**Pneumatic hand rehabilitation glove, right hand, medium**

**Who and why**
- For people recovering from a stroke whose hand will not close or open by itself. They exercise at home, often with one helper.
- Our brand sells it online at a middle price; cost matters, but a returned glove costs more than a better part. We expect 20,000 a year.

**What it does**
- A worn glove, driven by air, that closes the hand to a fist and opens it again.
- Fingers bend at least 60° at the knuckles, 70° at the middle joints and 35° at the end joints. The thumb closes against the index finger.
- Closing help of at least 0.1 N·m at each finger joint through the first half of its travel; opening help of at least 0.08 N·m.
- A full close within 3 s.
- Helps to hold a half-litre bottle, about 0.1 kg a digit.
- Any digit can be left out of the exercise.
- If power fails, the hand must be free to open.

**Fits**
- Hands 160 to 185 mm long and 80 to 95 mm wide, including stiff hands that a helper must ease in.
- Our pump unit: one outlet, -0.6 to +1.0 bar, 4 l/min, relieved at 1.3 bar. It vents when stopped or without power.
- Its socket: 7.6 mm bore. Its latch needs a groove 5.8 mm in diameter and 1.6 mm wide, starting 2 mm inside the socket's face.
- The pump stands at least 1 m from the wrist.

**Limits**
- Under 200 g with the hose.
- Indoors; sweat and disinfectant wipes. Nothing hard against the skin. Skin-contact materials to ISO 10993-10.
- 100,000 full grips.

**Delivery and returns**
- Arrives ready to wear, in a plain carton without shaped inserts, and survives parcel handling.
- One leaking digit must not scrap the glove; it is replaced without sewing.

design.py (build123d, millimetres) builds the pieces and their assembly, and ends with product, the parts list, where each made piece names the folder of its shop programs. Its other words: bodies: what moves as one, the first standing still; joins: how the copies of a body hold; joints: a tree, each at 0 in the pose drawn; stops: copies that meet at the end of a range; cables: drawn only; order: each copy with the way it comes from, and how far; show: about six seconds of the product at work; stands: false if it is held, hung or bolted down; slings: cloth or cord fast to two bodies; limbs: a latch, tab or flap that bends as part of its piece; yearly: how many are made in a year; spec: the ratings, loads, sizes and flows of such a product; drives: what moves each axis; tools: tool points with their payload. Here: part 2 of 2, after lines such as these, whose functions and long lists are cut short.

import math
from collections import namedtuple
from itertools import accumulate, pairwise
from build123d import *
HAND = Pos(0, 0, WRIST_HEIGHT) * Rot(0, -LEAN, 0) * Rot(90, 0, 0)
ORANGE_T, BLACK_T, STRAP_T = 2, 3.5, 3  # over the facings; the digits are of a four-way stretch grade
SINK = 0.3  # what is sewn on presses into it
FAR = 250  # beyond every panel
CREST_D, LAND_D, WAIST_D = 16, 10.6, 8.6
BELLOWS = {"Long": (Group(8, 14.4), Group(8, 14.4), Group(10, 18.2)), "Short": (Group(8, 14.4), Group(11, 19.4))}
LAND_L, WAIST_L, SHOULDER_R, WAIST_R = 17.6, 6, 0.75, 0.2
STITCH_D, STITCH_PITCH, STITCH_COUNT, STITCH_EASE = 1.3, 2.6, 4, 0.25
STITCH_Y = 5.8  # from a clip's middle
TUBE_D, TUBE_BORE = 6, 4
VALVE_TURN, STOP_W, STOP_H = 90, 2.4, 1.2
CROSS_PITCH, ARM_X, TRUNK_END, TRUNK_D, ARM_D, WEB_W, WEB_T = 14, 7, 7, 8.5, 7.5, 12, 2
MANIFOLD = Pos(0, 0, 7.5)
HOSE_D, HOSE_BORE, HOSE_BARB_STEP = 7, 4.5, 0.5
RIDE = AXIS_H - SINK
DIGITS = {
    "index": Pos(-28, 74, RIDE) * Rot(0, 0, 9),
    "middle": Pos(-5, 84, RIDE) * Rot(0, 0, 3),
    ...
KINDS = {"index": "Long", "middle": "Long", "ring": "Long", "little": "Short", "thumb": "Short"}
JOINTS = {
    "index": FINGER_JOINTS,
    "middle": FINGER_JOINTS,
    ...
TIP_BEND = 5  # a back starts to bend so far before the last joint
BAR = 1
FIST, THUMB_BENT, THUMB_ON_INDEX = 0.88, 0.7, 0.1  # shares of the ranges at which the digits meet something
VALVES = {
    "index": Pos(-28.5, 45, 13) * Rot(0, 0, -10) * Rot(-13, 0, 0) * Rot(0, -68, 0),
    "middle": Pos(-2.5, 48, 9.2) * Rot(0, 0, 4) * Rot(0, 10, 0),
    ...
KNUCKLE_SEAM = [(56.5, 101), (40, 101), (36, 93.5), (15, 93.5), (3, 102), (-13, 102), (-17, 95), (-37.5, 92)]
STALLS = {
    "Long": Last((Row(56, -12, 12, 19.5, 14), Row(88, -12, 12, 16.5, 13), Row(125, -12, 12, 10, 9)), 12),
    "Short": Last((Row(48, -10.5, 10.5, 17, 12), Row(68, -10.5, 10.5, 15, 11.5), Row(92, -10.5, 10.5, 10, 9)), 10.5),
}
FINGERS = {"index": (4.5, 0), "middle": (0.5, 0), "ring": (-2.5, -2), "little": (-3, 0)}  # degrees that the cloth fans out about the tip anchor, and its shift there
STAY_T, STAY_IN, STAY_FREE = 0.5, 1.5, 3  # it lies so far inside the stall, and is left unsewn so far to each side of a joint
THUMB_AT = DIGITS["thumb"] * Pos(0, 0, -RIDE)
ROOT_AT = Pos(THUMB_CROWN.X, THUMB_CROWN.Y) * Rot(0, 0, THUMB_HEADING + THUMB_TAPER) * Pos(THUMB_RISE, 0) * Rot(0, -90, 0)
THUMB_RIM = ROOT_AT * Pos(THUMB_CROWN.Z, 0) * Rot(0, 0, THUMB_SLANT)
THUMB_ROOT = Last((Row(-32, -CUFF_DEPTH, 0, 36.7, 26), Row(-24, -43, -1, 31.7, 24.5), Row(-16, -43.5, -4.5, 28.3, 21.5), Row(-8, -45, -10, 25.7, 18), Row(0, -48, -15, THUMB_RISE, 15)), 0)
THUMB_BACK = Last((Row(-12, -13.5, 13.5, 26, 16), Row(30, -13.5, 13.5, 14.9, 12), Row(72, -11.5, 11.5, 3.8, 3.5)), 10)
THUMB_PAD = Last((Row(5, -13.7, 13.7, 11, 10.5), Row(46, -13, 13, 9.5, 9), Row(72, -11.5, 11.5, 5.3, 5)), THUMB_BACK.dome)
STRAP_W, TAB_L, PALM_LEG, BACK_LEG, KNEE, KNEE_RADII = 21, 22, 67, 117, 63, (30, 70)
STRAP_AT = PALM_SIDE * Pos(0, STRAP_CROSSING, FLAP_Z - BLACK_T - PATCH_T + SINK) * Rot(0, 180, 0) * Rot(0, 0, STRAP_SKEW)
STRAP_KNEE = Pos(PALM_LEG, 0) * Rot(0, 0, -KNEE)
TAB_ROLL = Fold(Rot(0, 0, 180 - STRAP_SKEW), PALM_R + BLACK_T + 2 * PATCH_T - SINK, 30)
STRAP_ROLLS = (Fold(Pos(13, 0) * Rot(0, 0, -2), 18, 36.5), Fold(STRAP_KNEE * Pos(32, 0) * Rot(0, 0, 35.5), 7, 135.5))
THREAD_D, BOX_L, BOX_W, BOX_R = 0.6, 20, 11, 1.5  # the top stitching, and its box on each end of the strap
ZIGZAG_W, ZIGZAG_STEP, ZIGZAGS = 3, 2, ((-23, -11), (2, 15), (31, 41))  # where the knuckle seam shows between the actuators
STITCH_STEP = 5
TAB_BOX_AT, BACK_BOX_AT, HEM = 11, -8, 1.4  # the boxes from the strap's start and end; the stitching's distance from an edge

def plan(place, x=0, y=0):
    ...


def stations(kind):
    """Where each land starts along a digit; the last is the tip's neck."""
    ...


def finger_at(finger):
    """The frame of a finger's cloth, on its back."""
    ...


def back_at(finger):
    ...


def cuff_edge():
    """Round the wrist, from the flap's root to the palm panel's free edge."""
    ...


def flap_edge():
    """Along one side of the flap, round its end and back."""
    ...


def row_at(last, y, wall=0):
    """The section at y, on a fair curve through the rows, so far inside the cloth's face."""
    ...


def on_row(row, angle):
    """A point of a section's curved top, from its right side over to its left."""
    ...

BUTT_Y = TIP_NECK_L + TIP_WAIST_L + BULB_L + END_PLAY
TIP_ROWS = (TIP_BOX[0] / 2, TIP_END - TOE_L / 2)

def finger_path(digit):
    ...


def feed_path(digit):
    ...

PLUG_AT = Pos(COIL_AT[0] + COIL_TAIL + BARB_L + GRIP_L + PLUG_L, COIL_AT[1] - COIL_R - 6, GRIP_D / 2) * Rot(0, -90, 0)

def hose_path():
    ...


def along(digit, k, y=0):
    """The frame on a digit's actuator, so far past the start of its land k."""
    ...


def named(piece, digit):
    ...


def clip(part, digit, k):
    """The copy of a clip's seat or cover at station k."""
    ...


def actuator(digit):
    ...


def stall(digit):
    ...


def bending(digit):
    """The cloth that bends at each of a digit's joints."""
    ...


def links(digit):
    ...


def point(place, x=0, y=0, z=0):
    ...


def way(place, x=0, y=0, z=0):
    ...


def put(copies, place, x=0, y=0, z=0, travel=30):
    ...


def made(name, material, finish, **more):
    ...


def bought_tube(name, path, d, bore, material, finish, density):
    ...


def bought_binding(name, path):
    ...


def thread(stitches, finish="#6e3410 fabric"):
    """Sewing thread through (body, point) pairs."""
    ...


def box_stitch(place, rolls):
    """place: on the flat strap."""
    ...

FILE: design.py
def on_links(digit, frame, spots):
    """Points in a frame on a digit, each with the link that carries it."""
    places = [frame * Pos(spot) for spot in spots]
    return [(links(digit)[sum((DIGITS[digit].inverse() * place).position.Y > joint.y for joint in JOINTS[digit])], (HAND * place).position) for place in places]


def both_sides(side):
    """Out along one side of a digit and back along the other."""
    return [(hand * x, y, z) for hand in (1, -1) for x, y, z in side[::hand]]


def edge_stitch(finger):
    """On a finger's back, round the stall's rim."""
    tip = STALLS[KINDS[finger]].rows[-1]
    half, centre = tip.right - HEM, tip.y - tip.right
    side = [(half, y) for y in range(JOINTS[finger][1].y + STITCH_STEP, int(centre), STITCH_STEP)] + [plan(Pos(0, centre) * Rot(0, 0, angle), half) for angle in range(10, 90, 14)]
    return thread(on_links(finger, finger_at(finger), both_sides([(x, y, THREAD_D / 2) for x, y in side])))


def thumb_stitch():
    """On the thumb's back, beside the pad's seam."""
    dome = THUMB_BACK.rows[-1].y - THUMB_BACK.dome
    places = [*range(THUMB_PAD.rows[0].y, dome, STITCH_STEP), *(dome + THUMB_BACK.dome * math.sin(math.radians(angle)) for angle in range(0, 91, 18))]
    return thread(on_links("thumb", THUMB_RIM, both_sides([(row_at(THUMB_BACK, y, -THREAD_D / 2).right, y, THREAD_D) for y in places])))


def zigzag(spots, across):
    return thread([("hand", (HAND * Pos(spot + across * ZIGZAG_W * (k % 2 - 0.5))).position) for k, spot in enumerate(spots)], BLACK)


def knuckle_stitch(x0, x1):
    """Over the seam between black and orange."""
    spots = [Vector(x, ya + (yb - ya) * (x - xa) / (xb - xa), THREAD_D / 2) for x in range(x0, x1, ZIGZAG_STEP) for (xa, ya), (xb, yb) in pairwise(KNUCKLE_SEAM) if xb < x <= xa]
    return zigzag(spots, Axis.Y.direction)


def root_stitch(start, end):
    """Over the seam between the black root and the orange thumb."""
    spots = [on_row(row_at(THUMB_ROOT, -ZIGZAG_W * (k % 2), -THREAD_D / 2), angle) for k, angle in enumerate(range(start, end, 8))]
    return thread([("hand", (HAND * ROOT_AT * Pos(spot)).position) for spot in spots], BLACK)


def stay(digit):
    """The stay tape, from under the first seat round the tip and back."""
    _, *joints = JOINTS[digit]
    frame, last = (THUMB_AT, THUMB_PAD) if digit == "thumb" else (finger_at(digit), STALLS[KINDS[digit]])
    half, anchor = last.rows[-1].right - ORANGE_T - STAY_IN, stations(KINDS[digit])[-1] + TIP_ROWS[0]
    tacks = on_links(digit, DIGITS[digit], both_sides([(STITCH_PITCH, y + STITCH_Y, -RIDE - BLACK_T - STAY_T) for y in middles(digit)[:2]]))
    side = [(half, joint.y + y, -joint.depth) for joint in joints for y in (-STAY_FREE, STAY_FREE)] + [(STITCH_PITCH, anchor, -ORANGE_T - 2 * STAY_T)]
    return thread([*tacks[:2], *on_links(digit, frame, both_sides(side)), *tacks[2:]], ORANGE) | {"d": STAY_T}


def manifold_tie():
    """Two ends of stay tape, tacked to the pad and tied over the manifold's trunk between its arms."""
    frame, floor = HAND * MANIFOLD * Pos(0, -CROSS_PITCH / 2, 0), BLACK_T - SINK + STAY_T / 2 - MANIFOLD.position.Z
    edge = WEB_W / 2 + STAY_T
    side = [(edge, 0, floor), (edge, 0, WEB_T / 2 + STAY_T), (TRUNK_D / 6, 0, TRUNK_D / 2 + STAY_T)]
    return thread([("hand", (frame * Pos(spot)).position) for spot in both_sides(side)], BLACK) | {"d": STAY_T}


def middles(digit):
    """Where the groups of folds meet along a digit: in the middle of each clip."""
    return [*(start + LAND_L / 2 for start in stations(KINDS[digit])[:-1]), FAR / 2 + LAND_L]


def fingertip(digit):
    """The end of a digit's back, which bends as part of its piece: about the last joint's axis, and by the same angle."""
    joint, frame = JOINTS[digit][-1], HAND * DIGITS[digit]
    start = plan((THUMB_RIM if digit == "thumb" else back_at(digit)).inverse() * DIGITS[digit] * Pos(0, joint.y, -lever(joint)))[1]
    box = [[-FAR, start - TIP_BEND, -FAR], [FAR, FAR, FAR]]
    return {"name": f"fingertip end of the {digit} back", "of": bending(digit)[-2], "box": box, "at": point(frame, 0, joint.y, -lever(joint)), "axis": way(frame, x=-1), "range": [0, joint.bend]}


def lever(joint):
    return RIDE + joint.depth


ORANGE, BLACK = "#e07a28 fabric", "#161616 fabric"
pieces = made("Back panel", "fabric", BLACK) | made("Palm panel", "fabric", BLACK) | made("Thumb root", "fabric", BLACK) | made("Wrist flap", "fabric", BLACK) | made("Strap", "fabric", ORANGE)
for digit in DIGITS:
    for copy in bending(digit):
        pieces |= made(copy[:-2], "fabric", ORANGE, flexible=True)
pieces |= made("Hook patch", "fabric", BLACK) | made("Tab patch", "fabric", BLACK) | made("Manifold pad", "fabric", BLACK)
pieces |= bought_binding("Cuff binding", cuff_edge()) | bought_binding("Flap binding", flap_edge())
for name in ("Clip seat", "Clip cover", "Tip seat", "Tip cover"):
    pieces |= made(name, "PP", "black plastic")
pieces |= made("Inlet nipple", "HDPE", "black plastic")
for kind in BELLOWS:
    pieces |= made(f"{kind} bellows", "LDPE", "black plastic", flexible=True)
STOPCOCK = "three-way stopcock valve, vents the digit when shut, 4 mm barbs, 2 bar"
pieces["Valve body"] = {"bought": STOPCOCK, "material": "PP", "finish": "#e6e4e6 plastic", "grams": 0.7}
pieces["Valve plug"] = {"bought": STOPCOCK, "material": "acetal (POM)", "finish": "white plastic", "grams": 1}
pieces |= made("Manifold", "PP", "#d9d2d6 plastic")
pieces |= made("Hose plug", "acetal (POM)", "white plastic") | {"O-ring": {"bought": "ORING 5x1.5"}}
pieces |= bought_tube("Hose", hose_path(), HOSE_D, HOSE_BORE, "TPU", "#8d8688 plastic", 1.2)

bodies, joints, drives, limbs, slings, stops, tools, flows = {"hand": []}, [], [], [], [], [], [], []
SEWN = {
    "Back panel-1": ["Palm panel-1", "Thumb root-1", "Wrist flap-1", "Strap-1", "Cuff binding-1", "Manifold pad-1"],
    "Palm panel-1": ["Thumb root-1", "Cuff binding-1"],
    "Wrist flap-1": ["Hook patch-1", "Flap binding-1"],
    "Strap-1": ["Tab patch-1"],
    "Cuff binding-1": ["Manifold pad-1"],
}
joins = [[copy, panel, "sew"] for panel, copies in SEWN.items() for copy in copies] + [[bending(a)[0], bending(b)[0], "sew"] for a, b in pairwise(FINGERS)]
joins += [["Hose-1", "Manifold-1", "press"], ["Hose-1", "Hose plug-1", "press"]]
sewing, closing, fitting, piping = [], [], [], []
for digit, frame in DIGITS.items():
    frame, valve_at, link, ends, tip = HAND * frame, HAND * VALVES[digit], links(digit), middles(digit), fingertip(digit)
    last, nipple, tube_copy, root = len(ends) - 1, named("Inlet nipple", digit), actuator(digit), "Thumb root-1" if digit == "thumb" else "Back panel-1"
    *backs, _ = bending(digit)

    # A link is one of the wearer's bones with the clip that lies on it. The little finger's middle link has no clip: one group of folds spans both its end joints.
    carriers = link[:last] + link[-1:]
    bodies |= {name: [] for name in link[1:]}
    for name, copy in zip(link[-3:], (tube_copy, backs[-1], stall(digit))):
        bodies[name].append(copy)
    for k, (body, under) in enumerate(zip(carriers, [[root], backs, backs[-1:]][:last] + [[tip["name"]]])):
        bodies[body] += [clip("seat", digit, k), clip("cover", digit, k)]
        joins += [[clip("cover", digit, k), clip("seat", digit, k), "snap"], *([clip("seat", digit, k), copy, "sew"] for copy in under)]
    joins += [[backs[0], root, "sew"], [stall(digit), backs[-1], "sew"], [nipple, tube_copy, "snap"]]
    limbs.append(tip)

    # The seats are sewn on while the cloth under them is open; the stall closes the digit afterwards.
    seats = put([clip("seat", digit, k) for k in range(last + 1)], frame, z=1)
    if digit == "thumb":
        steps = [{"put": [root]}, put(backs, frame, y=1), seats, put([stall(digit)], frame, z=-1), put(["Palm panel-1"], HAND, y=-1)]
        closing += [{"group": "palm", "steps": steps}, put(["@palm"], HAND, z=-1, travel=50)]
    else:
        sewing += [*(put([copy], HAND, z=1) for copy in backs), seats]
        closing.append(put([stall(digit)], HAND, z=-1))

    groups = [tube_copy, *(f"{nth} group of folds of the {digit} bellows" for nth in ("second", "third"))][:last]
    for k in range(1, last):
        box, spanned = [[-CREST_D, -CREST_D, ends[k]], [CREST_D, CREST_D, ends[k + 1]]], JOINTS[digit][k:link.index(carriers[k + 1])]
        limbs.append({"name": groups[k], "of": tube_copy, "box": box, "at": point(frame, 0, ends[k], -CREST_D / 2), "axis": way(frame, x=-1), "range": [0, sum(joint.bend for joint in spanned)]})
    slings += [[copy, *pair] for copy, pair in zip(groups, pairwise(carriers))]
    string = [{"put": [tube_copy]}, put([nipple], frame, y=-1, travel=12)]  # leak-tested before it is laid in
    fitting += [{"group": f"{digit} actuator", "steps": string}, put([f"@{digit} actuator"], frame, z=1), put([clip("cover", digit, k) for k in range(last + 1)], frame, z=1)]

    # The hinges are the bending cloth. A digit's drives share one pressure
    for k, (joint, copy) in enumerate(zip(JOINTS[digit], bending(digit))):
        joints.append({"name": f"{digit} {joint.name}", "type": "hinge", "on": link[k], "moves": link[k + 1], "at": point(frame, 0, joint.y, -lever(joint)), "axis": way(frame, x=-1), "range": [0, joint.bend], "flexes": copy})
        drives.append({"joint": joints[-1]["name"], "by": [tube_copy, copy], "rated": joint.rated, "peak": joint.peak, "speed": joint.speed})
        if joint == JOINTS[digit][-1]:
            drives[-1]["with"] = drives[-2]["joint"]
    tools.append({"on": clip("seat", digit, last), "at": point(along(digit, -1, BUTT_Y), z=-RIDE - 10), "payload_kg": 0.1})

    valve, plug, body = f"{digit} valve", named("Valve plug", digit), named("Valve body", digit)
    short, feed = f"{digit.title()} tube-1", f"{digit.title()} feed tube-1"
    pieces |= bought_tube(short[:-2], finger_path(digit), TUBE_D, TUBE_BORE, "TPU", "black rubber", 1.2)
    pieces |= bought_tube(feed[:-2], feed_path(digit), TUBE_D, TUBE_BORE, "TPU", "black rubber", 1.2)
    bodies[f"{digit} plug"] = [plug]
    joints.append({"name": valve, "type": "hinge", "on": "hand", "moves": f"{digit} plug", "at": point(valve_at), "axis": way(valve_at, z=1), "range": [0, VALVE_TURN], "holds_by": [plug, body]})
    stops += [{"joint": valve, "at": end, "between": [plug, body]} for end in (0, VALVE_TURN)]
    joins += [[short, nipple, "press"], [short, body, "press"], [feed, body, "press"], [feed, "Manifold-1", "press"]]
    piping += [put([short], frame, y=-1, travel=10), put([body, plug], valve_at, y=-1, travel=10), put([feed], valve_at, y=-1, travel=10)]
    flows.append({"of": "air", "bar": BAR, "in": point(PLUG_AT, z=1), "out": point(along(digit, -1, 2)), "open": {valve: 0}, "shut": {valve: VALVE_TURN}, "bore": 2})


def grip(closed, digits=DIGITS):
    """So far on the way to where each digit meets something: the fingers the palm, the thumb a finger's side."""
    pose = {}
    for digit in digits:
        for k, joint in enumerate(JOINTS[digit]):
            most = FIST if digit != "thumb" else THUMB_ON_INDEX if k == 0 and "index" in digits else THUMB_BENT
            pose[f"{digit} {joint.name}"] = round(joint.bend * most * closed)
        pose[fingertip(digit)["name"]] = pose[f"{digit} {joint.name}"]
    return pose


product = {
    "name": "Pneumatic hand rehabilitation glove",
    "yearly": 20000,
    "pieces": pieces,
    "bodies": bodies,
    "joins": joins,
    "joints": joints,
    "stops": stops,
    "limbs": limbs,
    "slings": slings,
    "drives": drives,
    "tools": tools,
    # No wires: the one supply is air, -0.6 to 1 bar at 4 l/min, by hose, manifold, feed tube, valve and tube to each inlet nipple.
    # The relief valve and the stop key are in the pump unit; a digit that is shut off vents through its valve.
    "cables": [*map(stay, DIGITS), box_stitch(Pos(TAB_BOX_AT - TAB_L, 0), [TAB_ROLL]), box_stitch(STRAP_KNEE * Pos(BACK_LEG + BACK_BOX_AT, 0), STRAP_ROLLS), *map(edge_stitch, FINGERS), thumb_stitch(), root_stitch(0, 60), root_stitch(124, 181), manifold_tie(), *(knuckle_stitch(*span) for span in ZIGZAGS)],
    "order": [
        {"put": ["Back panel-1"]}, *sewing,
        *closing, put(["Cuff binding-1"], HAND, y=-1, travel=8), put(["Manifold pad-1"], HAND, z=1),
        {"group": "flap", "steps": [{"put": ["Wrist flap-1"]}, put(["Hook patch-1"], HAND, z=1, travel=5), put(["Flap binding-1"], HAND, z=-1)]}, put(["@flap"], HAND, z=-1),
        {"group": "strap", "steps": [{"put": ["Strap-1"]}, put(["Tab patch-1"], HAND * STRAP_AT, z=-1, travel=5)]}, put(["@strap"], HAND, y=1, travel=120),
        *fitting, *piping, put(["Manifold-1"], HAND, y=-1, travel=10), put(["Hose-1"], HAND, y=-1, travel=10),
        {"group": "plug", "steps": [{"put": ["Hose plug-1"]}, put(["O-ring-1"], PLUG_AT, z=-1, travel=8)]}, put(["@plug"], PLUG_AT, z=-1, travel=10),
    ],
    "show": [
        {"move": grip(1), "seconds": 2},
        {"move": grip(0), "seconds": 2},
        {"move": {"index valve": VALVE_TURN, "middle valve": VALVE_TURN}, "seconds": 0.6},
        {"move": grip(1, ("thumb", "ring", "little")), "seconds": 2},
        {"move": grip(0), "seconds": 2},
    ],
    "stands": False,  # it is worn
    "spec": {"grams": 170, "flows": flows},
}
